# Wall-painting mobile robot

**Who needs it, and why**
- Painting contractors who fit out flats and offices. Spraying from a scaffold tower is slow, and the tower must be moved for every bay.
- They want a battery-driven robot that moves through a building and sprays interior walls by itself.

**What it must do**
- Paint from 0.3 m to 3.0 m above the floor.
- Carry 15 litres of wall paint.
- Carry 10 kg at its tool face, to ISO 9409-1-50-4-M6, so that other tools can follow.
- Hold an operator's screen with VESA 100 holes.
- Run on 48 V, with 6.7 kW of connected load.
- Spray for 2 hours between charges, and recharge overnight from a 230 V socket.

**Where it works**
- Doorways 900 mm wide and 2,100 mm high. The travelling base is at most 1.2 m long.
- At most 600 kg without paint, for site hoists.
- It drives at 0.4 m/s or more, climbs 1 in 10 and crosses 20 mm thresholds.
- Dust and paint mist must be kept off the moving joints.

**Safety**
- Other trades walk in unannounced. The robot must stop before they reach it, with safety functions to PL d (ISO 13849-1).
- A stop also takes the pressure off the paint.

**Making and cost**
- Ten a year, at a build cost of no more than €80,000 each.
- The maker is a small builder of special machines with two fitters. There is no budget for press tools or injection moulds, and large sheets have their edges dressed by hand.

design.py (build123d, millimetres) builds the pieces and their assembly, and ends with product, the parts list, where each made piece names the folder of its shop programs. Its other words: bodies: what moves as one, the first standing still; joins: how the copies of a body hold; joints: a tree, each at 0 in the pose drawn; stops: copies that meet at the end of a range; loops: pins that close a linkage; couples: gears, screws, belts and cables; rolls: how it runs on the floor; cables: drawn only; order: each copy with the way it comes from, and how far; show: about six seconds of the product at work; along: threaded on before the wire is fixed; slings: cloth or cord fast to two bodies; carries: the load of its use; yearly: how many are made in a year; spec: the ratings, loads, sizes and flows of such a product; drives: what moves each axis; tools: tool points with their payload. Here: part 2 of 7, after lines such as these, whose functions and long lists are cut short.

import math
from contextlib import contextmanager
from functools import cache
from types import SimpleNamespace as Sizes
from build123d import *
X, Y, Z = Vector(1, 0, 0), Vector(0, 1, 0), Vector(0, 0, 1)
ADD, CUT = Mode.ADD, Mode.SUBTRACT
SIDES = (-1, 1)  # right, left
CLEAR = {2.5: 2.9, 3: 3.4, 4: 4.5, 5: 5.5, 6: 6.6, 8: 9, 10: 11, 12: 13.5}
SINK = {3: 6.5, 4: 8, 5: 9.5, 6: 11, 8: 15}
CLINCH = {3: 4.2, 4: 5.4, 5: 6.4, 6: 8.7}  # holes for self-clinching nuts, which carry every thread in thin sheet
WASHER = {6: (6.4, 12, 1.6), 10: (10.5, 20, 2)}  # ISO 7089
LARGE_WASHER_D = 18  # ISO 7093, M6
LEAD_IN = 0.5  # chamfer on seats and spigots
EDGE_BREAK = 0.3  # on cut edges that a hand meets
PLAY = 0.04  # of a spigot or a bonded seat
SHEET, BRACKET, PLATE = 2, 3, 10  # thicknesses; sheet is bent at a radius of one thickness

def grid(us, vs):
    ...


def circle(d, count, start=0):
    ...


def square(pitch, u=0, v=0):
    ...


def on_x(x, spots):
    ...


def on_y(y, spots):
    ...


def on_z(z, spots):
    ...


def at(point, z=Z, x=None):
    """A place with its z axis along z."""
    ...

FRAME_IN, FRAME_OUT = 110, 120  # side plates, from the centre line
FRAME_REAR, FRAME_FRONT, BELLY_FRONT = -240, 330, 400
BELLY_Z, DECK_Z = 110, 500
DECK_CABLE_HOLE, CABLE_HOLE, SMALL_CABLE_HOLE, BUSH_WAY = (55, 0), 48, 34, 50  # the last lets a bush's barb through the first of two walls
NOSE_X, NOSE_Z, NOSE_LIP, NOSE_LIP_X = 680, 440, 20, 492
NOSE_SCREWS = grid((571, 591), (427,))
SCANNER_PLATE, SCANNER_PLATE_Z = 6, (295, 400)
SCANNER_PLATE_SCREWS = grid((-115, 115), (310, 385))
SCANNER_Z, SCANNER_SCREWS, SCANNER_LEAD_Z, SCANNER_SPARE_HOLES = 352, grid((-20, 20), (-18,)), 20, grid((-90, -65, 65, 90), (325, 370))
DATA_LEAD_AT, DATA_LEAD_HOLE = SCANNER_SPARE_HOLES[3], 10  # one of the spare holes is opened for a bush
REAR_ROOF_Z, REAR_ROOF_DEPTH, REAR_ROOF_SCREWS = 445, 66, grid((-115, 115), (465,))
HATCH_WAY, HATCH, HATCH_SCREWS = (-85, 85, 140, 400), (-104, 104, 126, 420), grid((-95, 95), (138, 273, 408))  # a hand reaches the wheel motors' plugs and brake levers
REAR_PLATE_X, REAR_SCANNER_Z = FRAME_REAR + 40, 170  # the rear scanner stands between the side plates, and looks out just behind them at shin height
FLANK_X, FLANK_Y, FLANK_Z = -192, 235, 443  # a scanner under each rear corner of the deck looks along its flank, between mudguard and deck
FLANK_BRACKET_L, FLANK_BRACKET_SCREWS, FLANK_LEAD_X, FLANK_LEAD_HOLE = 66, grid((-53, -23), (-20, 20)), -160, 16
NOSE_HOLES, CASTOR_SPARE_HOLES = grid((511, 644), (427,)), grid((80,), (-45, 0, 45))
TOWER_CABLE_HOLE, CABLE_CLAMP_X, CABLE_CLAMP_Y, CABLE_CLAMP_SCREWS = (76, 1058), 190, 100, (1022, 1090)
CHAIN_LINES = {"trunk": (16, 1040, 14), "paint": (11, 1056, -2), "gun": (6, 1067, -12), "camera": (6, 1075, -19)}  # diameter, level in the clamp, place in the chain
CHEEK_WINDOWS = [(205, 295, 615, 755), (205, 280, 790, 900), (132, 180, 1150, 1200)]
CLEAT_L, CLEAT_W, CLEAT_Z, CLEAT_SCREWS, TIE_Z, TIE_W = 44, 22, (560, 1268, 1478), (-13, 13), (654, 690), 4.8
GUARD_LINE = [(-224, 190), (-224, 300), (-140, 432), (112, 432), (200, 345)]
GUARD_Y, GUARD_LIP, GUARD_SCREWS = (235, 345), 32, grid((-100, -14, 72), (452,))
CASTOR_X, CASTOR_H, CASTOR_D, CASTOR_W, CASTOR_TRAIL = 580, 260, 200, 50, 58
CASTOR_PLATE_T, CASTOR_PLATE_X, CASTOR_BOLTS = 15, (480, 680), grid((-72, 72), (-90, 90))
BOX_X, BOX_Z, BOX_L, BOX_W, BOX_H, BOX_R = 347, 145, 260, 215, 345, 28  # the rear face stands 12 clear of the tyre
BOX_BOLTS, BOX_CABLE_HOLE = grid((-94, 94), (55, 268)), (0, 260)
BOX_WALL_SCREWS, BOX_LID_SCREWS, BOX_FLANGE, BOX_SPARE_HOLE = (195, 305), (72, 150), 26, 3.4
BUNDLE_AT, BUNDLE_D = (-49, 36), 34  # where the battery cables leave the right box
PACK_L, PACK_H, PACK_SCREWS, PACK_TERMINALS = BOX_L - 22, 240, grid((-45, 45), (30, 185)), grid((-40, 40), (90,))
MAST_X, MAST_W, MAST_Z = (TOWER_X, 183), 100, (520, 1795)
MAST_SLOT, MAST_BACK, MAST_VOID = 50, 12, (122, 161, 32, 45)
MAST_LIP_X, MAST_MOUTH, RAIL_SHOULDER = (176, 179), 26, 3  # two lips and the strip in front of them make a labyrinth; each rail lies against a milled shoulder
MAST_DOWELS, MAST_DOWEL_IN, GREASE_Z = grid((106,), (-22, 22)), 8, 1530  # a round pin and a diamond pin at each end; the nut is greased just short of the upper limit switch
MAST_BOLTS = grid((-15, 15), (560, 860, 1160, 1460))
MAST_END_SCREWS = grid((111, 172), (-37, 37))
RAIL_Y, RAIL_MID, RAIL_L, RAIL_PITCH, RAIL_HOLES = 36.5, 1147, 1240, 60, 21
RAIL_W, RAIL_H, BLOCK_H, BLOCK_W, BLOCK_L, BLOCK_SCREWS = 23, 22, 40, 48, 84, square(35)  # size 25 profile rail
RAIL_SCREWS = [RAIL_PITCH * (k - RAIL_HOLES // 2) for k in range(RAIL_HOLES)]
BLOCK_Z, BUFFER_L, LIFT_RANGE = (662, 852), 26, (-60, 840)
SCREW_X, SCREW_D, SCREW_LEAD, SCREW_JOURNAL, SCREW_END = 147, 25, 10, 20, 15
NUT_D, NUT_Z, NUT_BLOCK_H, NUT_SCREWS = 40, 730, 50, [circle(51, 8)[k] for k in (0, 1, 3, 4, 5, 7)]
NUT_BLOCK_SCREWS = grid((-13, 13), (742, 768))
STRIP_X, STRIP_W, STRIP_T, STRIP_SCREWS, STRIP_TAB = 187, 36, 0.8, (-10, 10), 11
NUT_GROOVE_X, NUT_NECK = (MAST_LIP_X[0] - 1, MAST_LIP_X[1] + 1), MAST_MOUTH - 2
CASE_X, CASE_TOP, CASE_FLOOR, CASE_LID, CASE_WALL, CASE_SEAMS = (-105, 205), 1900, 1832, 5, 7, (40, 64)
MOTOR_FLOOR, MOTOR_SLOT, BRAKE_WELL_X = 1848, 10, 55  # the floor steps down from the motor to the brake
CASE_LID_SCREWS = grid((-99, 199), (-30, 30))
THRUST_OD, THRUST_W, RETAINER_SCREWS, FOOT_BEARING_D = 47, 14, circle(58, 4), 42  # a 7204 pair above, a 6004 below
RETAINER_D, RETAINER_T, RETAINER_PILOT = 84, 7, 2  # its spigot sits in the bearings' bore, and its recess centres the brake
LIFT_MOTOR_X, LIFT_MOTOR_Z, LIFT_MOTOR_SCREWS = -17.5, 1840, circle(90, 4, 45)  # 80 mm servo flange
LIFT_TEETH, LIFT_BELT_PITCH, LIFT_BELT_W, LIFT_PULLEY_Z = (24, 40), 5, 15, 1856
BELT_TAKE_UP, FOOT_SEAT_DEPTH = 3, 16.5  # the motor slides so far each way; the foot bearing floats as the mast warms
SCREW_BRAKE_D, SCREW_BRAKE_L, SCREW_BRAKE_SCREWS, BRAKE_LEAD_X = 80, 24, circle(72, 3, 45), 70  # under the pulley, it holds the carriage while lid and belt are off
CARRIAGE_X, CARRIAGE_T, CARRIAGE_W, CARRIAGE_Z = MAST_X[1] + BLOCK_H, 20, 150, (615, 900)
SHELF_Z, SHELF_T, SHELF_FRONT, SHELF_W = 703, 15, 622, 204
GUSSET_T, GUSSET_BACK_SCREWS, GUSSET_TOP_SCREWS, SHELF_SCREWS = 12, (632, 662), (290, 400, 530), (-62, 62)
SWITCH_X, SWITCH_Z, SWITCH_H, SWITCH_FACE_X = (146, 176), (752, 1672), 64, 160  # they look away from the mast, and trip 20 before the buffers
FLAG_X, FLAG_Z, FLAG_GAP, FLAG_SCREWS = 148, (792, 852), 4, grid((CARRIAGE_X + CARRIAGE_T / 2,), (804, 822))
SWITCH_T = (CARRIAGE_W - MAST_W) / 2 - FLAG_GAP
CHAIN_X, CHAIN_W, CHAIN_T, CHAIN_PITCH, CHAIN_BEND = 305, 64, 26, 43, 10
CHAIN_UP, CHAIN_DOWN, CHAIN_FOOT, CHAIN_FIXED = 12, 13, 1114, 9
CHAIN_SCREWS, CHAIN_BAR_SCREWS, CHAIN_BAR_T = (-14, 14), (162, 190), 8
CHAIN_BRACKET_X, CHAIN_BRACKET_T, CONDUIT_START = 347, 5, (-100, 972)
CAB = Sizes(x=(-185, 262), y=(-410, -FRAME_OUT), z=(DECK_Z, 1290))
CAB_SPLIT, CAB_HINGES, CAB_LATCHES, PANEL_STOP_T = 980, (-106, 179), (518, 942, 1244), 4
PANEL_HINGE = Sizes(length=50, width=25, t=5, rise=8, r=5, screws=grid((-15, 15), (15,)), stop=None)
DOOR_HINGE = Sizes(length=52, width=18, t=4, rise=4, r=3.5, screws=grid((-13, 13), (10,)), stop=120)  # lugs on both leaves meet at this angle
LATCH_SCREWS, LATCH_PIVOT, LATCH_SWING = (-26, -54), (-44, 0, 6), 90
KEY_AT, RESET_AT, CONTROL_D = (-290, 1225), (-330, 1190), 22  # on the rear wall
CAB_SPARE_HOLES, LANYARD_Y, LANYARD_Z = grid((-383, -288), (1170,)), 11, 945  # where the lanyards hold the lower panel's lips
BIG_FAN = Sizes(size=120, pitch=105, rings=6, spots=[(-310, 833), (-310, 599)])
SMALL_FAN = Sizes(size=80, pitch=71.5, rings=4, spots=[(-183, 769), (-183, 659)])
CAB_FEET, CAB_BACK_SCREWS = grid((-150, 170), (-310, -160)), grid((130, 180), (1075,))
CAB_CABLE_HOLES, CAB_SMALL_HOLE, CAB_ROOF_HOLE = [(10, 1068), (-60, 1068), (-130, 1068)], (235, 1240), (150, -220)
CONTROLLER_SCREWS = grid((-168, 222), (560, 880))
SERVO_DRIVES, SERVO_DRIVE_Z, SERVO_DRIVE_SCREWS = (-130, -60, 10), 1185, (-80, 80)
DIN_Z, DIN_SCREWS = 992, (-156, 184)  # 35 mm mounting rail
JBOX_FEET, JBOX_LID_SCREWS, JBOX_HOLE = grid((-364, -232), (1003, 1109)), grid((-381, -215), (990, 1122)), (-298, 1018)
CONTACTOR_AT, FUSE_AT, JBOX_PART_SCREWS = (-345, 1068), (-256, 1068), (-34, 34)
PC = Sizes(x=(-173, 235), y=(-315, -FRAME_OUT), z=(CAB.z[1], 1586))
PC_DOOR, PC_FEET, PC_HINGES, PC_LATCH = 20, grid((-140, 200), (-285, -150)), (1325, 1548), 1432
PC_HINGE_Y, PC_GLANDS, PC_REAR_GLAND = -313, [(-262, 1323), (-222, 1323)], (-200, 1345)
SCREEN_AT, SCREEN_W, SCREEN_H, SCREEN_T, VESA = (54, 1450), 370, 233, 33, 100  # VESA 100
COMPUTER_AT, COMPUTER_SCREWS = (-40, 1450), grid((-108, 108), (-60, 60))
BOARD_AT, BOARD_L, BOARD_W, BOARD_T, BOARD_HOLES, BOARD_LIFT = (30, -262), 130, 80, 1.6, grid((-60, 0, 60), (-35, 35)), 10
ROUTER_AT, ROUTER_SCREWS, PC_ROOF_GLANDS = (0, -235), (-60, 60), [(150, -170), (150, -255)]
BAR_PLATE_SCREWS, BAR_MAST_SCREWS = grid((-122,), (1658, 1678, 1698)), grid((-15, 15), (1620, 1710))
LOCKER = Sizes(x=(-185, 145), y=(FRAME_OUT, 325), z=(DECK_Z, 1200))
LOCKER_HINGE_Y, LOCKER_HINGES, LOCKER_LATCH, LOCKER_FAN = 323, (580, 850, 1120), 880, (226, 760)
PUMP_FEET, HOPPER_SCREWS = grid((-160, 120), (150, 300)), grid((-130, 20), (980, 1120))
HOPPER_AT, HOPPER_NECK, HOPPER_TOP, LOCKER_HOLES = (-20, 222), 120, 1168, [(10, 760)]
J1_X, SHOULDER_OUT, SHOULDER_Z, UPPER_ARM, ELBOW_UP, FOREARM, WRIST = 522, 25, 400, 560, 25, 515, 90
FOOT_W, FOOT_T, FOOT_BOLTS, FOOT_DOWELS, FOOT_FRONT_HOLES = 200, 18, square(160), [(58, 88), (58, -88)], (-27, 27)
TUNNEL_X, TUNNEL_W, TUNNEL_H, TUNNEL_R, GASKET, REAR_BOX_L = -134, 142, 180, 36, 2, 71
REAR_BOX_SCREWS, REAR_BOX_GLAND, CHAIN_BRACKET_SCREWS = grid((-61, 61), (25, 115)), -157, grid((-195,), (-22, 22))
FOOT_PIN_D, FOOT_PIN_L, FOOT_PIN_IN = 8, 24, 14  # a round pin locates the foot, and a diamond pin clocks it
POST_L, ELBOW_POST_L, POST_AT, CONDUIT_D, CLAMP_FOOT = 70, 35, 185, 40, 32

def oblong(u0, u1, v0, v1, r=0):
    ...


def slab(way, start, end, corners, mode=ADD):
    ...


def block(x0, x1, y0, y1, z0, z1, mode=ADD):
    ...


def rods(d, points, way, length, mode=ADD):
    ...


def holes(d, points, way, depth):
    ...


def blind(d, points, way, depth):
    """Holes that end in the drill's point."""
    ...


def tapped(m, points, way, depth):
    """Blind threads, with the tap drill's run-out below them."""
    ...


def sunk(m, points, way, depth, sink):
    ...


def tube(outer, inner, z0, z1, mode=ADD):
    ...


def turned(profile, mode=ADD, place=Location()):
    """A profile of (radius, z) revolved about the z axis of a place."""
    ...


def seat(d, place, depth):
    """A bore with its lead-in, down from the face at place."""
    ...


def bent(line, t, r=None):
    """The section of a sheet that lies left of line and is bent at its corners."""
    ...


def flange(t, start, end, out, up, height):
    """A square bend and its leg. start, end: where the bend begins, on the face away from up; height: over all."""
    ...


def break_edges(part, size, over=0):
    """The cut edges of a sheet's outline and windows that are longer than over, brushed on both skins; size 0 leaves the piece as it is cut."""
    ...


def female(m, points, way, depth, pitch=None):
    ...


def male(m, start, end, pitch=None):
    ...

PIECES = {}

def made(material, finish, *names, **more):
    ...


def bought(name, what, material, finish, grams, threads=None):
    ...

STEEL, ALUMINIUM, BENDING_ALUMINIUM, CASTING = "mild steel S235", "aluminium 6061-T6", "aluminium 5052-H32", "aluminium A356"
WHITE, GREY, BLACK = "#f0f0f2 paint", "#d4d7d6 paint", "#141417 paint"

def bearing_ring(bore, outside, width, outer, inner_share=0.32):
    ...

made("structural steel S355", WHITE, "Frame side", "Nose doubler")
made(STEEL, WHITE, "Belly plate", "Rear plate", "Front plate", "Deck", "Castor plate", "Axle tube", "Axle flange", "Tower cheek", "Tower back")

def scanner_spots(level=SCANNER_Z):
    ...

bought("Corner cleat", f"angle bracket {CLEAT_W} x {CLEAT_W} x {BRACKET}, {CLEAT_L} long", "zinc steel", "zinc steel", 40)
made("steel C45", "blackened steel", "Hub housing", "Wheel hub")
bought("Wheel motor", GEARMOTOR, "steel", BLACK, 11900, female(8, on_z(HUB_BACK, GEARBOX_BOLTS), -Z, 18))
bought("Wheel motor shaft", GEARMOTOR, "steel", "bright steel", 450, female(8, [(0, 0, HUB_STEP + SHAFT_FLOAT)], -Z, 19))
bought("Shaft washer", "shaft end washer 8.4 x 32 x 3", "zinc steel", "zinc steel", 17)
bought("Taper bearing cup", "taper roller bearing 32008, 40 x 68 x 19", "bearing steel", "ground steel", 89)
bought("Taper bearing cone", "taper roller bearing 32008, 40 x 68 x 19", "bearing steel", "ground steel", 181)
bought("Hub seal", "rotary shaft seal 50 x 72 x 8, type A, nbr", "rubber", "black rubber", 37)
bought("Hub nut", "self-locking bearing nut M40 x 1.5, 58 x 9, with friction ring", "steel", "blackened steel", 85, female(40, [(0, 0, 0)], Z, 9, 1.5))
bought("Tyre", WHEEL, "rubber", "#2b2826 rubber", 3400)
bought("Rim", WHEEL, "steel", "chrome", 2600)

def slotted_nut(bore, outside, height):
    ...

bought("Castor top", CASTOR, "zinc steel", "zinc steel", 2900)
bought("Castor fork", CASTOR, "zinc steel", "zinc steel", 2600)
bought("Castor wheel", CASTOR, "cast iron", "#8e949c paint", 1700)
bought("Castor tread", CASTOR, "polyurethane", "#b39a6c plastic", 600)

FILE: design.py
CASTOR_AXLE = (CASTOR_TRAIL, 0, CASTOR_D / 2 - CASTOR_H)


def make_castor_top():
    with BuildPart() as top:
        slab("z", -8, 0, oblong(-90, 90, -110, 110, 14))
        turned([(0, -8), (62, -8), (62, -22), (12, -22), (12, -46.2), (20, -46.2), (20, -50), (0, -50)])
        holes(CLEAR[10], on_z(0, CASTOR_BOLTS), -Z, 8)
    return top.part


def make_castor_fork():
    x, _, z = CASTOR_AXLE
    with BuildPart() as fork:
        slab("y", -38, 38, [(-72, -36, 4), (74, -36, 4), (x + 24, z - 26, 20), (x - 14, z - 26, 20), (-72, -62, 10)])
        block(-80, 100, -31, 31, -46, -200, CUT)
        rods(140, [(0, 0, -38)], Z, 15.8)
        holes(24.2, [(0, 0, -20)], -Z, 30)
        rods(20, [(x, -46, z)], Y, 92)
    return fork.part


def make_castor_wheel():
    with BuildPart() as wheel:
        half = [(10.1, 30.8), (24, 30.8), (26, 8), (66, 8), (68, CASTOR_W / 2), (78, CASTOR_W / 2)]
        turned(half + [(r, -z) for r, z in half[::-1]])
    return wheel.part


def make_castor_tread():
    with BuildPart() as tread:
        turned([(78, -CASTOR_W / 2), (CASTOR_D / 2, -CASTOR_W / 2, 8), (CASTOR_D / 2, CASTOR_W / 2, 8), (78, CASTOR_W / 2)])
    return tread.part


# ================================================================ Mudguards, nose and scanner
made(STEEL, WHITE, "Left mudguard", "Right mudguard", "Nose cover", "Rear roof", "Rear hatch", "Flank bracket")
made(ALUMINIUM, BLACK, "Scanner plate")
SCANNER = "safety laser scanner 270 degrees, 5 m, type 3, PL d, eight field sets with contour watch, three pairs of select inputs, two safety outputs, Ethernet, 24 V 4 W, IP65"
bought("Scanner", SCANNER, "aluminium", "#b9b8b2 paint", 230, female(4, on_x(0, SCANNER_SCREWS), X, 10))
bought("Scanner window", SCANNER, "PC", "black plastic", 60)


def mudguard(side, edge):
    (x0, top), (x1, _), t = GUARD_LINE[2], GUARD_LINE[3], BRACKET
    x0, x1, inner, outer = x0 + 8, x1 - 8, side * (FRAME_OUT + 2 * t), side * GUARD_Y[1]
    with BuildPart() as guard:
        slab("y", side * GUARD_Y[0], outer - side * 8, bent(GUARD_LINE[::-1], t, 2 * t))
        block(x0, x1, inner, outer - side * 2 * t, top - t, top)
        flange(t, (x0, inner, top - t), (x1, inner, top - t), Y * -side, Z, 36)
        flange(t, (x0, outer - side * 2 * t, top), (x1, outer - side * 2 * t, top), Y * side, -Z, GUARD_LIP)
        fillet(guard.edges().filter_by(Axis.Y).filter_by(lambda e: abs(e.center().Z - top + GUARD_LIP) < 0.1 and e.length < t + 1), 12)
        holes(CLEAR[6], on_y(side * FRAME_OUT, GUARD_SCREWS), Y * side, t)
        break_edges(guard.part, edge)
    return guard.part


def make_left_mudguard(edge=EDGE_BREAK):
    return mudguard(1, edge)


def make_right_mudguard(edge=EDGE_BREAK):
    return mudguard(-1, edge)


def make_nose_cover(edge=EDGE_BREAK):
    t = SHEET
    front, half = NOSE_X - 2 * t, FRAME_OUT - t
    with BuildPart() as cover:
        block(FRAME_FRONT + 1, front, -half, half, NOSE_Z - t, NOSE_Z)
        flange(t, (front, -half, NOSE_Z), (front, half, NOSE_Z), X, -Z, NOSE_LIP)
        for side in SIDES:
            flange(t, (NOSE_LIP_X, side * half, NOSE_Z), (front, side * half, NOSE_Z), Y * side, -Z, NOSE_LIP)
            holes(CLEAR[4], on_y(side * FRAME_OUT, NOSE_SCREWS + NOSE_HOLES), Y * side, t)
            block(NOSE_LIP_X - t, NOSE_LIP_X, side * (half - 1), side * half, NOSE_Z - t, NOSE_Z, CUT)  # bend relief
        break_edges(cover.part, edge)
    return cover.part


def make_rear_roof():
    with BuildPart() as roof:
        slab("y", -FRAME_OUT, FRAME_OUT, bent([(-REAR_ROOF_DEPTH, REAR_ROOF_Z), (0, REAR_ROOF_Z), (0, REAR_ROOF_Z + 36)], SHEET))
        holes(CLEAR[5], on_x(0, REAR_ROOF_SCREWS), -X, SHEET)
    return roof.part


def make_rear_hatch():  # it carries the rear scanner
    with BuildPart() as hatch:
        slab("x", -BRACKET, 0, oblong(*HATCH, 8))
        holes(CLEAR[5], on_x(0, HATCH_SCREWS), -X, BRACKET)
        holes(CLEAR[4], on_x(0, scanner_spots(REAR_SCANNER_Z)), -X, BRACKET)
        holes(14, [(0, 0, REAR_SCANNER_Z + SCANNER_LEAD_Z)], -X, BRACKET)
    return hatch.part


FLANK_TOP = DECK_Z - PLATE - FLANK_Z


def make_flank_bracket():  # about its scanner; it has holes for either side
    with BuildPart() as bracket:
        slab("y", -31, 31, bent([(0, -30), (0, FLANK_TOP), (-FLANK_BRACKET_L, FLANK_TOP)], BRACKET))
        holes(CLEAR[4], on_x(0, SCANNER_SCREWS), -X, BRACKET)
        holes(14, [(0, 0, SCANNER_LEAD_Z)], -X, BRACKET)
        holes(CLEAR[5], on_z(FLANK_TOP, FLANK_BRACKET_SCREWS), -Z, BRACKET)
    return bracket.part


def make_scanner_plate():
    with BuildPart() as plate:
        slab("x", 0, SCANNER_PLATE, oblong(-FRAME_OUT - 3, FRAME_OUT + 3, *SCANNER_PLATE_Z, 5))
        holes(CLEAR[5], on_x(0, SCANNER_PLATE_SCREWS), X, SCANNER_PLATE)
        holes(CLEAR[4], on_x(0, scanner_spots()), X, SCANNER_PLATE)
        holes(14, [(0, 0, SCANNER_Z + SCANNER_LEAD_Z)], X, SCANNER_PLATE)
        holes(6.5, on_x(0, SCANNER_SPARE_HOLES), X, SCANNER_PLATE)  # spare places
        holes(DATA_LEAD_HOLE, on_x(0, [DATA_LEAD_AT]), X, SCANNER_PLATE)
    return plate.part


def make_scanner():
    with BuildPart() as scanner:
        slab("z", -30, 8, [(0, -31), (70, -31, 30), (70, 31, 30), (0, 31)])
        block(0, 10, -31, 31, 8, 46)
        block(20, 72, -33, -29, -15, -7, CUT)
        holes(4, on_x(0, SCANNER_SCREWS), X, 10)
    return scanner.part


def make_scanner_window():
    with BuildPart() as window:
        turned([(0, 8), (25, 8), (29, 42), (29, 46), (0, 46)], place=Pos(40, 0))
    return window.part


# ================================================================ Battery boxes
made(STEEL, WHITE, "Box band", "Box inner wall", "Box outer wall", "Left box lid", "Right box lid")
bought("Battery", "lithium-ion pack 48 V 56 Ah, 2.7 kWh, with protection board, thermistors and 125 A fuse", "steel case", "#23324a paint", 29000, female(6, on_z(SHEET, PACK_SCREWS), Z, 12))
BOX_INSIDE, BOX_SCREW_IN = BOX_L / 2 - SHEET, 16


def box_screws():
    return grid((BOX_SCREW_IN, BOX_W - BOX_SCREW_IN), BOX_WALL_SCREWS) + grid(BOX_LID_SCREWS, (BOX_H - BOX_SCREW_IN,))


def make_box_band(edge=EDGE_BREAK):
    with BuildPart() as band:
        slab("y", 0, BOX_W, bent([(-BOX_L / 2, BOX_H), (-BOX_L / 2, 0), (BOX_L / 2, 0), (BOX_L / 2, BOX_H)], SHEET, BOX_R))
        holes(CLEAR[4], on_x(-BOX_L / 2, box_screws()), X, BOX_L)
        holes(BOX_SPARE_HOLE, on_x(-BOX_L / 2, grid(BOX_LID_SCREWS, BOX_WALL_SCREWS[:1])), X, BOX_L)
        holes(CLEAR[6], on_z(0, PACK_SCREWS), Z, SHEET)
        break_edges(band.part, edge)
    return band.part


def box_wall():
    t, edge, top = BRACKET, BOX_INSIDE - 2 * BRACKET, BOX_H - BRACKET - 0.2
    low, high = BOX_R + 22, top - 20
    half = [(BOX_INSIDE - 0.2, SHEET + 0.2, BOX_R), (BOX_INSIDE - 0.2, low - t), (edge - 1, low - t), (edge - 1, low), (edge, low), (edge, high), (edge - 1, high), (edge - 1, high + t), (BOX_INSIDE - 0.2, high + t), (BOX_INSIDE - 0.2, top)]
    slab("y", 0, t, half + [(-x, z, *r) for x, z, *r in half[::-1]])
    for side in SIDES:
        flange(t, (side * edge, 0, low), (side * edge, 0, high), X * side, Y, BOX_FLANGE)
    holes(CLINCH[4], on_x(-BOX_L / 2, grid((BOX_SCREW_IN,), BOX_WALL_SCREWS)), X, BOX_L)


def make_box_outer_wall(edge=EDGE_BREAK):
    with BuildPart() as wall:
        box_wall()
        break_edges(wall.part, edge)
    return wall.part


def make_box_inner_wall():
    with BuildPart() as wall:
        box_wall()
        holes(CLEAR[8], on_y(0, BOX_BOLTS), Y, BRACKET)
        holes(BUSH_WAY, on_y(0, [BOX_CABLE_HOLE]), Y, BRACKET)
    return wall.part


def box_lid():
    t, edge, near, far = BRACKET, BOX_INSIDE - 2 * BRACKET, BOX_FLANGE + 8, BOX_W - BOX_FLANGE - 8
    half = [(BOX_INSIDE - 0.2, 0), (BOX_INSIDE - 0.2, near - t), (edge - 1, near - t), (edge - 1, near), (edge, near), (edge, far), (edge - 1, far), (edge - 1, far + t), (BOX_INSIDE - 0.2, far + t), (BOX_INSIDE - 0.2, BOX_W)]
    slab("z", BOX_H - t, BOX_H, half + [(-x, y) for x, y in half[::-1]])
    for side in SIDES:
        flange(t, (side * edge, near, BOX_H), (side * edge, far, BOX_H), X * side, -Z, BOX_FLANGE)
    holes(CLINCH[4], on_x(-BOX_L / 2, grid(BOX_LID_SCREWS, (BOX_H - BOX_SCREW_IN,))), X, BOX_L)


def make_left_box_lid():
    with BuildPart() as lid:
        box_lid()
    return lid.part


def make_right_box_lid():
    with BuildPart() as lid:
        box_lid()
        holes(50.5, [(-BUNDLE_AT[0], BUNDLE_AT[1], BOX_H)], -Z, BRACKET)
    return lid.part


def make_battery():
    with BuildPart() as pack:
        slab("y", 14, BOX_W - 6, [(-PACK_L / 2, SHEET, 24), (PACK_L / 2, SHEET, 24), (PACK_L / 2, PACK_H, 4), (-PACK_L / 2, PACK_H, 4)])
        rods(16, on_z(PACK_H, PACK_TERMINALS), Z, 14)  # terminals
        holes(6, on_z(SHEET, PACK_SCREWS), Z, 12)
    return pack.part


# ================================================================ Lift
made("aluminium 6063-T6", "aluminium", "Mast")
made(ALUMINIUM, "aluminium", "Mast foot", "Belt case", "Belt case lid", "Bearing retainer", "Nut block")
made(ALUMINIUM, WHITE, "Carriage plate", "Shelf", "Shelf gusset")
made("steel DC01", BLACK, "Cover strip")
made(STEEL, WHITE, "Limit flag")
RAIL, BALL_SCREW = "profile rail and carriage 25, standard, 1240 long, 26.5 kN", "ball screw and nut 25 x 10, thread 1285 long, 29 kN, with wipers and flush grease nipple"
LIFT_SERVO, THRUST = "servo motor 48 V 750 W, 2.4 N m, 80 flange, with absolute encoder and spring brake", "angular contact bearings 7204, 20 x 47 x 14, matched pair"
THRUST_TOP, BRAKE_SEAT, SCREW_PULLEY_TOP = CASE_FLOOR - RETAINER_PILOT, CASE_FLOOR + RETAINER_T, LIFT_PULLEY_Z + 35
SCREW_FOOT, SCREW_TOP = MAST_Z[0] - 3, THRUST_TOP - 2 * THRUST_W
bought("Rail", RAIL, "bearing steel", "ground steel", 3980)
bought("Rail block", RAIL, "bearing steel", "ground steel", 510, female(6, on_z(BLOCK_H, BLOCK_SCREWS), -Z, 9))
bought("Rail buffer", "rail end stop 25, rubber on a steel core", "steel", "black rubber", 60)
bought("Ball screw", BALL_SCREW, "bearing steel", "bright steel", 4750, male(SCREW_D, SCREW_FOOT, SCREW_TOP, SCREW_LEAD) + male(SCREW_JOURNAL, THRUST_TOP - 1, BRAKE_SEAT, 1))
bought("Ball nut", BALL_SCREW, "bearing steel", "grey steel", 572, female(SCREW_D, [(0, 0, -12)], Z, 85, SCREW_LEAD))
bought("Thrust bearing inner", THRUST, "bearing steel", "ground steel", 90)
bought("Thrust bearing outer", THRUST, "bearing steel", "ground steel", 130)
PIECES["Foot bearing inner"], PIECES["Foot bearing outer"] = {"bought": "BEARING 6004"}, {"bought": "BEARING 6004"}
bought("Screw nut", "self-locking bearing nut M20 x 1, 32 x 6, with friction ring", "steel", "blackened steel", 19, female(SCREW_JOURNAL, [(0, 0, 0)], Z, 6, 1))
bought("Large washer", "large washer ISO 7093 M6", "zinc steel", "zinc steel", 2.8)
bought("Lift motor", LIFT_SERVO, "aluminium", BLACK, 3000, female(6, on_z(0, LIFT_MOTOR_SCREWS), -Z, 12))
bought("Lift motor shaft", LIFT_SERVO, "steel", "bright steel", 195)
bought("Lift motor pulley", "timing pulley HTD 5M, 24 teeth, 15 mm belt, bore 19, keyway", "steel", "blackened steel", 130, female(4, [(16, 0, 4)], -X, 6.5))
bought("Lift screw pulley", "timing pulley HTD 5M, 40 teeth, 15 mm belt, bore 15, keyway", "aluminium", "aluminium", 170, female(4, [(16, 0, 4)], -X, 8.5))
bought("Lift belt", "timing belt round-tooth 5 mm, 15 wide, endless, 490 long, 98 teeth", "rubber", "black rubber", 30)
bought("Limit switch", "inductive proximity sensor 24 V, three-wire, normally closed, flush, active on its broad face, 8 mm range", "PBT", "light grey plastic", 60)
SCREW_BRAKE, BRAKE_SINK = f"spring-applied brake 4 N m, 24 V 11 W, bore {SCREW_END} with keyway, {SCREW_BRAKE_D} x {SCREW_BRAKE_L}", 5
bought("Screw brake", SCREW_BRAKE, "steel", "zinc steel", 620)
bought("Screw brake disc", SCREW_BRAKE, "steel hub with linings", "black plastic", 80)


def mast_section(stock=0):
    """stock: what the extrusion keeps on the rails' seats and shoulders."""
    (back, front), half, slot, mouth, (lip_back, lip_front) = MAST_X, MAST_W / 2, MAST_SLOT / 2, MAST_MOUTH / 2, MAST_LIP_X
    top, shoulder = front + RAIL_SHOULDER, RAIL_Y + RAIL_W / 2 - stock
    side = [(back, half, 3), (top, half, 0.5), (top, shoulder), (front + stock, shoulder), (front + stock, slot), (lip_front, slot, 0.5), (lip_front, mouth, 0.5), (lip_back, mouth, 0.5), (lip_back, slot, 0.5),
            (back + MAST_BACK, slot, 1)]
    return [(x, -y, *r) for x, y, *r in side] + side[::-1], [oblong(*MAST_VOID[:2], *sorted(side * y for y in MAST_VOID[2:]), 3) for side in SIDES]


def switch_screws(z):
    return grid((SWITCH_X[1] - 6,), (z - 24, z + 24))


def make_mast():
    outline, voids = mast_section()
    with BuildPart() as mast:
        slab("z", *MAST_Z, outline)
        for void in voids:
            slab("z", *MAST_Z, void, CUT)
        tapped(6, on_x(MAST_X[1], grid((-RAIL_Y, RAIL_Y), [RAIL_MID + z for z in RAIL_SCREWS])), -X, 15)
        holes(8, on_x(MAST_X[0], MAST_BOLTS + BAR_MAST_SCREWS), X, MAST_BACK)
        tapped(6, on_z(MAST_Z[0], MAST_END_SCREWS), Z, 16)
        tapped(6, on_z(MAST_Z[1], MAST_END_SCREWS), -Z, 17)
        for z, way in zip(MAST_Z, (Z, -Z)):
            blind(5, on_z(z, MAST_DOWELS), way, MAST_DOWEL_IN + 1)
        holes(CLEAR[4], [(SCREW_X, MAST_W / 2, GREASE_Z)], -Y, MAST_W / 2)
        holes(6, [(SCREW_X, MAST_W / 2, GREASE_Z)], -Y, MAST_W / 2 - MAST_VOID[3])
        tapped(3, on_y(MAST_W / 2, [p for z in SWITCH_Z for p in switch_screws(z)]), -Y, 7)
    return mast.part


def make_mast_foot():
    with BuildPart() as foot:
        block(MAST_X[0], STRIP_X, -MAST_W / 2, MAST_W / 2, DECK_Z, MAST_Z[0])
        seat(FOOT_BEARING_D + PLAY / 2, Pos(SCREW_X, 0, MAST_Z[0]), FOOT_SEAT_DEPTH)
        holes(34, [(SCREW_X, 0, DECK_Z)], Z, 5)
        sunk(6, on_z(DECK_Z, MAST_END_SCREWS), Z, 20, 7)
        holes(5, on_z(DECK_Z, MAST_DOWELS), Z, MAST_Z[0] - DECK_Z)
        tapped(4, on_x(STRIP_X, grid(STRIP_SCREWS, (DECK_Z + 10,))), -X, 9)
    return foot.part


def about(centre, spots):
    return [(centre[0] + u, centre[1] + v) for u, v in spots]


def make_belt_case():
    half, top = MAST_W / 2, CASE_TOP - CASE_LID
    with BuildPart() as case:
        slab("z", MAST_Z[1], top, oblong(*CASE_X, -half, half, 3))
        for floor, rear in ((MOTOR_FLOOR, CASE_X[0] + 12), (CASE_FLOOR, BRAKE_WELL_X)):
            slab("z", floor, top, oblong(rear, CASE_X[1] - 12, CASE_WALL - half, half - CASE_WALL, 11), CUT)
        slab("z", MAST_Z[1], LIFT_MOTOR_Z, oblong(LIFT_MOTOR_X - 43 - BELT_TAKE_UP, LIFT_MOTOR_X + 43 + BELT_TAKE_UP, -43, 43, 11), CUT)
        for (x, y), r in (((LIFT_MOTOR_X, 0), 35.1), *((p, MOTOR_SLOT / 2) for p in about((LIFT_MOTOR_X, 0), LIFT_MOTOR_SCREWS))):  # slots for the motor's pilot and screws
            slab("z", LIFT_MOTOR_Z, MOTOR_FLOOR, oblong(x - r - BELT_TAKE_UP, x + r + BELT_TAKE_UP, y - r, y + r, r), CUT)
        seat(THRUST_OD, Pos(SCREW_X, 0, CASE_FLOOR), CASE_FLOOR - SCREW_TOP)
        holes(40, [(SCREW_X, 0, MAST_Z[1])], Z, 10)
        tapped(4, on_z(CASE_FLOOR, about((SCREW_X, 0), RETAINER_SCREWS)), -Z, 10)
        sunk(6, on_z(CASE_FLOOR, MAST_END_SCREWS), -Z, CASE_FLOOR - MAST_Z[1], 7)
        holes(5, on_z(CASE_FLOOR, MAST_DOWELS), -Z, CASE_FLOOR - MAST_Z[1])
        holes(10, [(BRAKE_LEAD_X, 0, CASE_FLOOR)], -Z, CASE_FLOOR - MAST_Z[1])
        tapped(4, on_z(top, CASE_LID_SCREWS), -Z, 10)
        tapped(4, on_z(MAST_Z[1], grid((STRIP_X + STRIP_TAB,), STRIP_SCREWS)), Z, 9)
        for x in CASE_SEAMS:
            for side in SIDES:
                block(x - 1, x + 1, side * (half - 1), side * half, MAST_Z[1], top, CUT)
    return case.part


def make_large_washer():
    bore, _, t = WASHER[6]
    with BuildPart() as ring:
        tube(LARGE_WASHER_D, bore, 0, t)
    return ring.part


def make_belt_case_lid(edge=EDGE_BREAK):
    with BuildPart() as lid:
        slab("z", -CASE_LID, 0, oblong(*CASE_X, -MAST_W / 2, MAST_W / 2, 3))
        holes(CLEAR[4], on_z(0, CASE_LID_SCREWS), -Z, CASE_LID)
        break_edges(lid.part, edge)
    return lid.part


def make_screw_brake():
    r, low = SCREW_BRAKE_D / 2, -SCREW_BRAKE_L
    with BuildPart() as body:
        turned([(13.5, 0), (r, 0), (r, low + 0.6), (r - 0.6, low), (13.5, low), (13.5, low + 3), (31, low + 3), (31, low + 9.1), (13.5, low + 9.1)])
        holes(CLEAR[4], on_z(0, SCREW_BRAKE_SCREWS), -Z, SCREW_BRAKE_L)
        holes(SINK[5], on_z(0, SCREW_BRAKE_SCREWS), -Z, BRAKE_SINK)
    return body.part


def make_screw_brake_disc():
    low = -SCREW_BRAKE_L
    with BuildPart() as disc:
        tube(26, SCREW_END, low, 1)  # the hub stands on the screw's shoulder, and the pulley on the hub
        tube(60, 24, low + 3.05, low + 9.05)
        block(-SCREW_END / 2 - 2.3, 0, -2.5, 2.5, low, 1, CUT)
    return disc.part


def bearing_retainer_profile():
    c, r, spigot, recess, low, top = LEAD_IN, RETAINER_D / 2, (THRUST_OD - PLAY) / 2, (SCREW_BRAKE_D + PLAY) / 2, -RETAINER_PILOT, RETAINER_T + RETAINER_PILOT
    return [(20, low), (spigot - c, low), (spigot, low + c), (spigot, 0), (r, 0), (r, top), (recess + c, top), (recess, top - c), (recess, RETAINER_T), (20, RETAINER_T)]


def make_bearing_retainer():
    with BuildPart() as ring:
        turned(bearing_retainer_profile())
        sunk(4, on_z(RETAINER_T, RETAINER_SCREWS), -Z, RETAINER_T, RETAINER_T - 2.5)
        holes(4, on_z(0, SCREW_BRAKE_SCREWS), Z, RETAINER_T)
    return ring.part


def make_cover_strip():
    with BuildPart() as strip:
        slab("y", -STRIP_W / 2, STRIP_W / 2, bent([(CASE_X[1], MAST_Z[1]), (STRIP_X, MAST_Z[1]), (STRIP_X, DECK_Z + 2)], STRIP_T))
        holes(CLEAR[4], on_x(STRIP_X, grid(STRIP_SCREWS, (DECK_Z + 10,))), X, STRIP_T)
        holes(CLEAR[4], on_z(MAST_Z[1], grid((STRIP_X + STRIP_TAB,), STRIP_SCREWS)), -Z, STRIP_T)
    return strip.part


def make_nut_block():
    half = MAST_SLOT / 2 - 1
    with BuildPart() as nut_block:
        slab("z", 0, NUT_BLOCK_H, oblong(-33, CARRIAGE_X - SCREW_X, -half, half, 2))
        seat(NUT_D, at((0, 0, 0), -Z), NUT_BLOCK_H)
        slab("z", 0, NUT_BLOCK_H, oblong(STRIP_X - SCREW_X - 2, STRIP_X - SCREW_X + 12, -STRIP_W / 2 - 2, STRIP_W / 2 + 2, 5.2), CUT)  # the cover strip runs through
        for side in SIDES:  # and the mast's lips in these
            block(*(x - SCREW_X for x in NUT_GROOVE_X), side * NUT_NECK / 2, side * half, 0, NUT_BLOCK_H, CUT)
        tapped(6, on_z(0, NUT_SCREWS), Z, 16)
        tapped(6, on_x(CARRIAGE_X - SCREW_X, about((0, -NUT_Z), NUT_BLOCK_SCREWS)), -X, 14)
    return nut_block.part

def carriage_block_screws():
    return [p for centre in grid((-RAIL_Y, RAIL_Y), BLOCK_Z) for p in about(centre, BLOCK_SCREWS)]


def make_carriage_plate():
    with BuildPart() as plate:
        slab("x", 0, CARRIAGE_T, oblong(-CARRIAGE_W / 2, CARRIAGE_W / 2, *CARRIAGE_Z, 10))
        sunk(6, on_x(CARRIAGE_T, carriage_block_screws() + NUT_BLOCK_SCREWS), -X, CARRIAGE_T, 7)
        sunk(6, on_x(0, grid((-RAIL_Y, RAIL_Y), GUSSET_BACK_SCREWS)), X, CARRIAGE_T, 7)
        sunk(8, on_x(0, grid(SHELF_SCREWS, (SHELF_Z - SHELF_T / 2,))), X, CARRIAGE_T, 9)
        tapped(5, on_y(CARRIAGE_W / 2, about((-CARRIAGE_X, 0), FLAG_SCREWS)), -Y, 10)
    return plate.part


SHELF_BACK = CARRIAGE_X + CARRIAGE_T


def make_shelf(edge=EDGE_BREAK):
    with BuildPart() as shelf:
        half = [(SHELF_BACK, CARRIAGE_W / 2), (360, CARRIAGE_W / 2, 40), (410, SHELF_W / 2, 40), (SHELF_FRONT, SHELF_W / 2, 5)]
        slab("z", -SHELF_T, 0, half + [(x, -y, *r) for x, y, *r in half[::-1]])
        holes(CLEAR[10], on_z(0, about((J1_X, 0), FOOT_BOLTS)), -Z, SHELF_T)
        holes(FOOT_PIN_D, on_z(0, about((J1_X, 0), FOOT_DOWELS)), -Z, SHELF_T)
        sunk(6, on_z(0, grid(GUSSET_TOP_SCREWS, (-RAIL_Y, RAIL_Y))), -Z, SHELF_T, 7)
        tapped(8, on_x(SHELF_BACK, grid(SHELF_SCREWS, (-SHELF_T / 2,))), X, 22)
        break_edges(shelf.part, edge)
    return shelf.part


def make_shelf_gusset(edge=EDGE_BREAK):
    top = SHELF_Z - SHELF_T
    with BuildPart() as gusset:
        slab("y", -GUSSET_T / 2, GUSSET_T / 2, [(SHELF_BACK, top), (SHELF_BACK, CARRIAGE_Z[0]), (375, CARRIAGE_Z[0], 20), (405, 638, 30), (555, 638, 60), (596, top - 6), (596, top)])
        tapped(6, on_x(SHELF_BACK, grid((0,), GUSSET_BACK_SCREWS)), X, 19)
        tapped(6, on_z(top, grid(GUSSET_TOP_SCREWS, (0,))), -Z, 14)
        break_edges(gusset.part, edge)
    return gusset.part


def rail_section(play):
    w, waist, h = RAIL_W / 2 + play, 8.4 + play, RAIL_H
    half = [(w, -play), (w, 0.45 * h), (waist, 0.58 * h), (waist, 0.68 * h), (w, 0.8 * h), (w, h - 1 + play), (w - 1, h + play)]
    return half + [(-y, z) for y, z in half[::-1]]


def make_rail():
    with BuildPart() as rail:
        slab("x", -RAIL_L / 2, RAIL_L / 2, rail_section(0))
        sunk(6, on_z(RAIL_H, grid(RAIL_SCREWS, (0,))), -Z, RAIL_H, 9)
    return rail.part


def make_rail_block():
    with BuildPart() as runner:
        block(-29, 29, -BLOCK_W / 2, BLOCK_W / 2, 5.5, BLOCK_H)
        block(-BLOCK_L / 2, BLOCK_L / 2, 1 - BLOCK_W / 2, BLOCK_W / 2 - 1, 5.5, BLOCK_H - 2)  # end caps and wipers
        slab("x", -BLOCK_L / 2, BLOCK_L / 2, rail_section(0.1), CUT)
        holes(6, on_z(BLOCK_H, BLOCK_SCREWS), -Z, 9)
    return runner.part


def make_rail_buffer():
    with BuildPart() as buffer:
        slab("z", RAIL_H, RAIL_H + 14, oblong(-BUFFER_L / 2, BUFFER_L / 2, -RAIL_W / 2, RAIL_W / 2, 3))
        sunk(6, [(0, 0, RAIL_H + 14)], -Z, 14, 7)
    return buffer.part


def make_ball_screw():
    r, journal, end = SCREW_D / 2, SCREW_JOURNAL / 2, SCREW_END / 2
    with BuildPart() as screw:
        turned([(0, SCREW_FOOT - 13), (journal, SCREW_FOOT - 13), (journal, SCREW_FOOT), (r, SCREW_FOOT), (r, SCREW_TOP), (journal, SCREW_TOP), (journal, BRAKE_SEAT), (end, BRAKE_SEAT), (end, SCREW_PULLEY_TOP), (end - 1, SCREW_PULLEY_TOP + 1), (0, SCREW_PULLEY_TOP + 1)])
        block(-end - 2, 0, -2.5, 2.5, BRAKE_SEAT + 2, SCREW_PULLEY_TOP - 2)  # key for the pulley and the brake
    return screw.part


def make_ball_nut():
    with BuildPart() as nut:
        tube(62, SCREW_D + 0.2, -12, 0)
        block(-31, 31, -24, 24, -12, 0, Mode.INTERSECT)
        tube(NUT_D, SCREW_D + 0.2, 0, 73)
        holes(CLEAR[6], on_z(0, NUT_SCREWS), -Z, 12)
        holes(6, [(0, 24, -6)], -Y, 2)  # grease nipple
    return nut.part


def make_thrust_bearing_inner():
    return bearing_ring(SCREW_JOURNAL, THRUST_OD, 2 * THRUST_W, False, 0.5)


def make_thrust_bearing_outer():
    return bearing_ring(SCREW_JOURNAL, THRUST_OD, 2 * THRUST_W, True, 0.5)


def make_foot_bearing_inner():
    return bearing_ring(SCREW_JOURNAL, FOOT_BEARING_D, 12, False)


def make_foot_bearing_outer():
    return bearing_ring(SCREW_JOURNAL, FOOT_BEARING_D, 12, True)


def make_screw_nut():
    return slotted_nut(SCREW_JOURNAL, 32, 6)


def make_lift_motor():
    with BuildPart() as motor:
        slab("z", -140, 0, oblong(-40, 40, -40, 40, 7))
        rods(72, [(0, 0, -175)], Z, 35)  # brake and encoder
        rods(69.95, [(0, 0, 0)], Z, 3)
        holes(19.2, [(0, 0, 3)], -Z, 43.2)
        holes(6, on_z(0, LIFT_MOTOR_SCREWS), -Z, 12)
    return motor.part


def make_lift_motor_shaft():
    with BuildPart() as shaft:
        rods(19, [(0, 0, -40)], Z, 75)
        block(-12, 0, -3, 3, 9, 34)  # key
    return shaft.part


def tip_radius(teeth, pitch):
    return teeth * pitch / math.tau - 0.12 * pitch


def toothed(teeth, pitch, z0, width):
    """A pulley's toothed rim between two flanges."""
    r, cheek = tip_radius(teeth, pitch), 0.3 * pitch
    rods(2 * r, [(0, 0, z0 + cheek)], Z, width + 1)
    holes(0.6 * pitch, on_z(z0 + cheek, circle(2 * r - 0.2 * pitch, teeth, 180 / teeth)), Z, width + 1)
    rods(2 * r + pitch, [(0, 0, z0), (0, 0, z0 + cheek + width + 1)], Z, cheek)


def lift_pulley(teeth, bore, key, keyway):  # DIN 6885
    with BuildPart() as pulley:
        rods(32, [(0, 0, 0)], Z, 8)
        toothed(teeth, LIFT_BELT_PITCH, 8, LIFT_BELT_W)
        holes(bore, [(0, 0, 0)], Z, 30)
        block(-bore / 2 - keyway, 0, -key / 2, key / 2, 0, 30, CUT)
        holes(4, [(16, 0, 4)], -X, 16)
    return pulley.part


def make_lift_motor_pulley():
    return lift_pulley(LIFT_TEETH[0], 19, 6, 2.8)


def make_lift_screw_pulley():
    return lift_pulley(LIFT_TEETH[1], SCREW_END, 5, 2.3)


def belt(teeth, pitch, centres, width):
    with BuildPart() as loop:
        for grow, mode in ((0.35 * pitch, ADD), (0, CUT)):
            a, b = (tip_radius(n, pitch) + grow for n in teeth)
            u = Vector((a - b) / centres, math.sqrt(1 - ((a - b) / centres) ** 2))
            v, far = Vector(u.X, -u.Y), Vector(centres, 0)
            rim = Wire([Edge.make_three_point_arc(u * a, -X * a, v * a), Edge.make_line(v * a, far + v * b), Edge.make_three_point_arc(far + v * b, far + X * b, far + u * b), Edge.make_line(far + u * b, u * a)])
            extrude(Face(rim), width, dir=Z, mode=mode)
    return loop.part


def make_lift_belt():
    return belt(LIFT_TEETH, LIFT_BELT_PITCH, SCREW_X - LIFT_MOTOR_X, LIFT_BELT_W)


def make_limit_switch():
    with BuildPart() as switch:
        slab("y", 0, SWITCH_T, oblong(*SWITCH_X, -SWITCH_H / 2, SWITCH_H / 2, 2))
        sunk(3, on_y(SWITCH_T, switch_screws(0)), -Y, SWITCH_T, SWITCH_T - 10)
        holes(20, [(SWITCH_FACE_X, SWITCH_T, 0)], -Y, 0.3)  # its active face
    return switch.part


def make_limit_flag():  # on the carriage's left edge; it covers a switch from its trip point to the buffer
    with BuildPart() as flag:
        slab("y", 0, BRACKET, oblong(FLAG_X, SHELF_BACK, *FLAG_Z, 4))
        holes(CLEAR[5], on_y(0, FLAG_SCREWS), Y, BRACKET)
    return flag.part


# ================================================================ What guards and grips the cables
CABLE_CLAMP_SPOTS = on_y(FRAME_IN, grid((CABLE_CLAMP_X,), CABLE_CLAMP_SCREWS))
bought("Cable clamp", "strain relief clamp for four cables, with two M5 brass inserts", "PA6", "black plastic", 35, female(5, CABLE_CLAMP_SPOTS, -Y, 12))
bought("Cable tie", f"cable tie {TIE_W} x 250", "PA6", "black plastic", 1.2)
BUNDLE_TIED = (312, -FRAME_OUT - BUNDLE_D / 2 - 1)
EARTH_L = 12
bought("Earth stud", f"weld stud M6 x {EARTH_L}, ISO 13918 PT, steel 4.8, copper plated", STEEL, "copper plated steel", 2.3, male(6, 1, EARTH_L))
bought("Earth terminal", "crimp ring terminal M6, bare, 4-6 mm2", "copper, tinned", "tin", 1.9)


def cable_bush(hole, grip):
    r, far = hole / 2 - 0.1, -grip - 0.2
    with BuildPart() as bush:
        turned([(r - 1.9, far - 3), (r - 0.6, far - 3), (r + 0.6, far - 0.5), (r + 0.6, far), (r, far), (r, 0), (r + 2.6, 0), (r + 2.6, 1.5, 0.7), (r - 1.9, 1.5, 1)])
    return bush.part


def make_cable_clamp():
    low, high = CABLE_CLAMP_SCREWS
    with BuildPart() as clamp:
        slab("y", CABLE_CLAMP_Y - 11, FRAME_IN, oblong(CABLE_CLAMP_X - 10, CABLE_CLAMP_X + 10, low - 7, high + 7, 3))
        for d, z, _ in CHAIN_LINES.values():
            holes(d, [(CABLE_CLAMP_X - 10, CABLE_CLAMP_Y, z)], X, 20)
        holes(5, CABLE_CLAMP_SPOTS, -Y, 12)
    return clamp.part


def make_cable_tie():  # round the battery cables and the post of the right cheek
    post, low, r = CHEEK_WINDOWS[0][1], BUNDLE_TIED[1] - BUNDLE_D / 2, BUNDLE_D / 2
    with BuildPart() as tie:
        for t, mode in ((1.2, ADD), (0, CUT)):
            slab("z", -TIE_W / 2, TIE_W / 2, [(post - t, low - t, r + t), (FRAME_FRONT + t, low - t, r + t), (FRAME_FRONT + t, t - FRAME_IN, t), (post - t, t - FRAME_IN, t)], mode)
        block(FRAME_FRONT + 1, FRAME_FRONT + 6, -FRAME_OUT - 10, -FRAME_OUT - 3, -4, 4)  # head
    return tie.part


def make_earth_stud():
    with BuildPart() as stud:
        turned([(0, 0), (3.75, 0), (3.75, 1), (3, 1), (3, EARTH_L - 0.6), (2.4, EARTH_L), (0, EARTH_L)])
    return stud.part


def make_earth_terminal():
    with BuildPart() as terminal:
        tube(12, 6.4, 0, 1)
        block(5, 14, -2.4, 2.4, 0, 1)
        rods(5.6, [(12, 0, 2.8)], X, 7)
        holes(3.6, [(12, 0, 2.8)], X, 7)
    return terminal.part


# ================================================================ Cable chain
made(STEEL, BLACK, "Chain bar", "Chain bracket")
CHAIN = "cable chain, polyamide, 64 x 26, pitch 43"
bought("Chain link", CHAIN, "PA6", "#18181a plastic", 32)
bought("Chain end link", CHAIN + ", end link with two M4 steel nuts", "PA6", "#18181a plastic", 38, female(4, [(CHAIN_PITCH / 2, -CHAIN_T / 2, z) for z in CHAIN_SCREWS], Y, 4))
bought("Conduit fitting", "flange fitting for corrugated conduit 40", "PA6", "black plastic", 45)
CHAIN_R = CHAIN_PITCH / 2 / math.sin(math.pi / 2 / CHAIN_BEND)
CHAIN_FAR = FRAME_OUT - CHAIN_T / 2
CHAIN_NEAR = CHAIN_FAR - 2 * CHAIN_R
CHAIN_END_Z = CHAIN_FOOT + CHAIN_PITCH * (CHAIN_UP - CHAIN_DOWN + 0.5)


def chain_link():
    p, r, w = CHAIN_PITCH, CHAIN_T / 2, CHAIN_W / 2
    slab("z", -w, w, oblong(-r, p + r, -r, r, r))
    block(-r, p + r, 4 - r, r - 4, 8 - w, w - 8, CUT)
    block(-r, p / 2 - 7.5, -r, r, 3.8 - w, w - 3.8, CUT)  # the outer cheeks lap over the link before
    block(p / 2 + 7.5, p + r, -r, r, 8 - w, w - 8, CUT)
    for side in SIDES:
        block(p / 2 + 5, p + r, -r, r, side * (w - 4), side * w, CUT)
        rods(8, [(p, 0, side * (w - 4))], Z * side, 3.6)
    holes(8.3, [(0, 0, -w)], Z, CHAIN_W)


def make_chain_link():
    with BuildPart() as link:
        chain_link()
    return link.part


def make_chain_end_link():
    with BuildPart() as link:
        chain_link()
        holes(4, [(CHAIN_PITCH / 2, -CHAIN_T / 2, z) for z in CHAIN_SCREWS], Y, 4)
    return link.part


def make_chain_bar():
    with BuildPart() as bar:
        slab("y", 0, CHAIN_BAR_T, oblong(CHAIN_BAR_SCREWS[0] - 12, CHAIN_X + CHAIN_W / 2, -11, 11, 3))
        holes(CLEAR[6], on_y(0, grid(CHAIN_BAR_SCREWS, (0,))), Y, CHAIN_BAR_T)
        holes(CLEAR[4], [(CHAIN_X + x, 0, 0) for x in CHAIN_SCREWS], Y, CHAIN_BAR_T)
    return bar.part


CONDUIT_FITTING_SCREWS = [(0, -29), (0, 29)]


def make_chain_bracket():
    t, x, foot = CHAIN_BRACKET_T, CHAIN_BRACKET_X, SHELF_Z + TUNNEL_H
    edge, low, high = CHAIN_NEAR - CHAIN_T / 2 + t, CHAIN_END_Z - 12, CHAIN_END_Z + 12
    with BuildPart() as bracket:
        slab("x", x - t, x, [(-36, foot + 2 * t), (36, foot + 2 * t), (36, 960, 30), (-60, 1015, 20), (-130, 1040, 20), (-150, high, 8), (edge, high), (edge, 1000, 20), (-135, 928, 15), (-36, 928, 12)])
        flange(t, (x, -36, foot + 2 * t), (x, 36, foot + 2 * t), -Z, -X, 31)
        flange(t, (x, edge, low), (x, edge, high), -Y, -X, x - CHAIN_X + CHAIN_W / 2)
        holes(CLEAR[5], on_z(foot, about((J1_X, 0), CHAIN_BRACKET_SCREWS)), Z, t)
        holes(CLEAR[4], [(CHAIN_X + u, edge - t, CHAIN_END_Z) for u in CHAIN_SCREWS], -Y, t)
        holes(CONDUIT_D + 1, on_x(x, [CONDUIT_START]), -X, t)
        holes(4, on_x(x, about(CONDUIT_START, CONDUIT_FITTING_SCREWS)), -X, t)
    return bracket.part


def make_conduit_fitting():
    with BuildPart() as fitting:
        slab("z", 0, 5, oblong(-25, 25, -36, 36, 14))
        rods(CONDUIT_D + 8, [(0, 0, 5)], Z, 22)
        holes(CONDUIT_D + 1, [(0, 0, 0)], Z, 27)
        holes(CLEAR[4], on_z(0, CONDUIT_FITTING_SCREWS), Z, 5)
    return fitting.part


# ================================================================ Cabinet, computer housing and paint locker: a folded wrap with a floor and a roof welded in
made(STEEL, WHITE, "Cabinet wrap", "Cabinet floor", "Cabinet roof", "Lower panel", "Upper panel", "Panel stop", "Locker wrap", "Locker floor", "Locker roof", "Locker door", "Top bar", "Tray")
made(STEEL, GREY, "Housing wrap", "Housing floor", "Housing roof", "Housing door")
made(ALUMINIUM, WHITE, "Top bar plate")
PANEL_LIP = 15


def wrap(case, back, mouth):
    (x0, x1), way = case.x, 1 if back < mouth else -1
    slab("z", *case.z, bent([(x0, mouth), (x0, back), (x1, back), (x1, mouth)][::way], SHEET))


def end_plate(case, back, mouth):
    x0, x1, back = case.x[0] + SHEET, case.x[1] - SHEET, back + math.copysign(SHEET, mouth - back)
    slab("z", 0, SHEET, [(x0, mouth), (x0, back, SHEET + 0.5), (x1, back, SHEET + 0.5), (x1, mouth)])


def panel(case, face, inward, z0, z1, gap=0.5, lip=PANEL_LIP):
    """A panel that lies between the wrap's sides, with a stiffening lip at each."""
    x0, x1 = case.x[0] + 3 * SHEET + gap, case.x[1] - 3 * SHEET - gap
    block(x0, x1, face, face + inward * SHEET, z0, z1)
    for x, out in ((x0, -X), (x1, X)):
        flange(SHEET, (x, face, max(z0, case.z[0] + SHEET)), (x, face, min(z1, case.z[1] - 3 * SHEET)), out, Y * inward, lip)


def latch_screws(face, levels):
    return grid([face + math.copysign(1, face) * u for u in LATCH_SCREWS], levels)


def fan_screws():
    return [p for fan in (BIG_FAN, SMALL_FAN) for spot in fan.spots for p in square(fan.pitch, *spot)]


def jbox_part_screws():
    return [(y, z + u) for y, z in (CONTACTOR_AT, FUSE_AT) for u in JBOX_PART_SCREWS]


def servo_drive_screws():
    return grid(SERVO_DRIVES, [SERVO_DRIVE_Z + z for z in SERVO_DRIVE_SCREWS])


def make_cabinet_wrap(edge=EDGE_BREAK):
    (rear, front), (mouth, back) = CAB.x, CAB.y
    with BuildPart() as body:
        wrap(CAB, back, mouth)
        holes(CLINCH[3], on_x(rear, latch_screws(mouth, CAB_LATCHES)), X, front - rear)
        holes(CONTROL_D + 0.5, on_x(rear, [KEY_AT, RESET_AT]), X, SHEET)
        for fan in (BIG_FAN, SMALL_FAN):
            holes(fan.size - 6, on_x(front, fan.spots), -X, SHEET)
        holes(CLEAR[4], on_x(front, fan_screws()), -X, SHEET)
        holes(CLEAR[3], on_x(front, CAB_SPARE_HOLES), -X, SHEET)
        holes(CLINCH[4], on_x(front, JBOX_FEET + jbox_part_screws()), -X, SHEET)
        holes(CABLE_HOLE, on_x(front, [JBOX_HOLE]), -X, SHEET)
        holes(CABLE_HOLE, on_y(back, CAB_CABLE_HOLES), -Y, SHEET)
        holes(SMALL_CABLE_HOLE, on_y(back, [CAB_SMALL_HOLE]), -Y, SHEET)
        holes(CLEAR[6], on_y(back, CAB_BACK_SCREWS), -Y, SHEET)
        holes(CLINCH[6], on_y(back, CONTROLLER_SCREWS), -Y, SHEET)
        holes(CLINCH[4], on_y(back, servo_drive_screws() + grid(DIN_SCREWS, (DIN_Z,))), -Y, SHEET)
        break_edges(body.part, edge)
    return body.part


def make_cabinet_floor(edge=EDGE_BREAK):
    with BuildPart() as floor:
        end_plate(CAB, CAB.y[1], CAB.y[0] + SHEET)
        holes(CLEAR[6], on_z(0, CAB_FEET), Z, SHEET)
        break_edges(floor.part, edge)
    return floor.part


def make_cabinet_roof():
    with BuildPart() as roof:
        end_plate(CAB, CAB.y[1], CAB.y[0] + SHEET)
        holes(CLINCH[4], on_z(0, PC_FEET), Z, SHEET)
        holes(CABLE_HOLE, on_z(0, [CAB_ROOF_HOLE]), Z, SHEET)
    return roof.part


def hinge_screws(way):
    return [(x + u, CAB_SPLIT + way * v) for x in CAB_HINGES for u, v in PANEL_HINGE.screws]


def door_hinge_screws(way, y=PC_HINGE_Y, levels=PC_HINGES):
    return [(y + way * v, z + u) for z in levels for u, v in DOOR_HINGE.screws]


def locker_hinge_screws(way):
    return door_hinge_screws(-way, LOCKER_HINGE_Y, LOCKER_HINGES)


def make_lower_panel(edge=EDGE_BREAK):
    with BuildPart() as door:
        panel(CAB, CAB.y[0], 1, CAB.z[0] + 0.5, CAB_SPLIT - 0.75)
        holes(CLINCH[4], on_y(CAB.y[0], hinge_screws(-1)), Y, SHEET)
        holes(3.2, [(CAB.x[0], CAB.y[0] + LANYARD_Y, LANYARD_Z)], X, CAB.x[1] - CAB.x[0])
        break_edges(door.part, edge, over=5 * SHEET)
    return door.part


def make_upper_panel(edge=EDGE_BREAK):
    with BuildPart() as door:
        panel(CAB, CAB.y[0], 1, CAB_SPLIT + 0.75, CAB.z[1])
        holes(CLINCH[4], on_y(CAB.y[0], hinge_screws(1)), Y, SHEET)
        break_edges(door.part, edge, over=5 * SHEET)
    return door.part


def make_panel_stop():  # the latches draw the panels' lips against it
    with BuildPart() as stop:
        slab("x", 0, PANEL_STOP_T, oblong(0, 20, -28, 28, 2))
    return stop.part


PC_FACE, LOCKER_FACE = PC.y[0] - PC_DOOR, LOCKER.y[1] + PC_DOOR


def make_housing_wrap(edge=EDGE_BREAK):
    (rear, front), (mouth, back) = PC.x, PC.y
    with BuildPart() as body:
        wrap(PC, back, mouth)
        holes(CLINCH[3], on_x(rear, latch_screws(PC_FACE, (PC_LATCH,))), X, SHEET)
        holes(CLINCH[4], on_x(front, door_hinge_screws(1)), -X, SHEET)
        holes(20.5, on_x(front - SHEET, PC_GLANDS) + on_x(rear, [PC_REAR_GLAND]), X, SHEET)
        holes(CLINCH[4], on_y(back, about(COMPUTER_AT, COMPUTER_SCREWS)), -Y, SHEET)
        break_edges(body.part, edge)
    return body.part


def make_housing_floor():
    with BuildPart() as floor:
        end_plate(PC, PC.y[1], PC.y[0])
        holes(CLEAR[4], on_z(0, PC_FEET), Z, SHEET)
        holes(BUSH_WAY, on_z(0, [CAB_ROOF_HOLE]), Z, SHEET)
        holes(CLINCH[3], on_z(0, about(BOARD_AT, BOARD_HOLES)), Z, SHEET)
    return floor.part


def make_housing_roof():
    with BuildPart() as roof:
        end_plate(PC, PC.y[1], PC.y[0])
        holes(CLEAR[4], on_z(0, about(ROUTER_AT, grid(ROUTER_SCREWS, (0,)))), Z, SHEET)
        holes(20.5, on_z(0, PC_ROOF_GLANDS), Z, SHEET)
    return roof.part


def pan(case, face, inward):
    """A door with a rim all round, which meets the wrap's edge."""
    t = SHEET
    x0, x1, z0, z1 = case.x[0] + 2 * t, case.x[1] - 2 * t, case.z[0] + 3 * t, case.z[1] - 2 * t
    block(x0, x1, face, face + inward * t, z0, z1)
    for a, b, out in (((x0, z0), (x0, z1), -X), ((x1, z0), (x1, z1), X), ((x0, z0), (x1, z0), -Z), ((x0, z1), (x1, z1), Z)):
        flange(t, *on_y(face, [a, b]), out, Y * inward, PC_DOOR)


def make_housing_door():
    with BuildPart() as door:
        pan(PC, PC_FACE, 1)
        holes(CLEAR[4], on_y(PC_FACE, square(VESA, *SCREEN_AT)), Y, SHEET)
        holes(CLINCH[4], on_x(PC.x[1], door_hinge_screws(-1)), -X, SHEET)
    return door.part


def make_locker_wrap(edge=EDGE_BREAK):
    with BuildPart() as body:
        wrap(LOCKER, *LOCKER.y)
        holes(CLEAR[6], on_y(LOCKER.y[0], HOPPER_SCREWS), Y, SHEET)
        holes(CABLE_HOLE, on_y(LOCKER.y[0], LOCKER_HOLES), Y, SHEET)
        holes(SMALL_CABLE_HOLE, on_y(LOCKER.y[0], [PUMP_OUTLET[::2]]), Y, SHEET)
        holes(CLINCH[4], on_x(LOCKER.x[1], locker_hinge_screws(1)), -X, SHEET)
        holes(CLINCH[3], on_x(LOCKER.x[0], latch_screws(LOCKER_FACE, (LOCKER_LATCH,))), X, SHEET)
        holes(BIG_FAN.size - 6, on_x(LOCKER.x[0], [LOCKER_FAN]), X, SHEET)
        holes(CLEAR[4], on_x(LOCKER.x[0], square(BIG_FAN.pitch, *LOCKER_FAN)), X, SHEET)
        break_edges(body.part, edge)
    return body.part
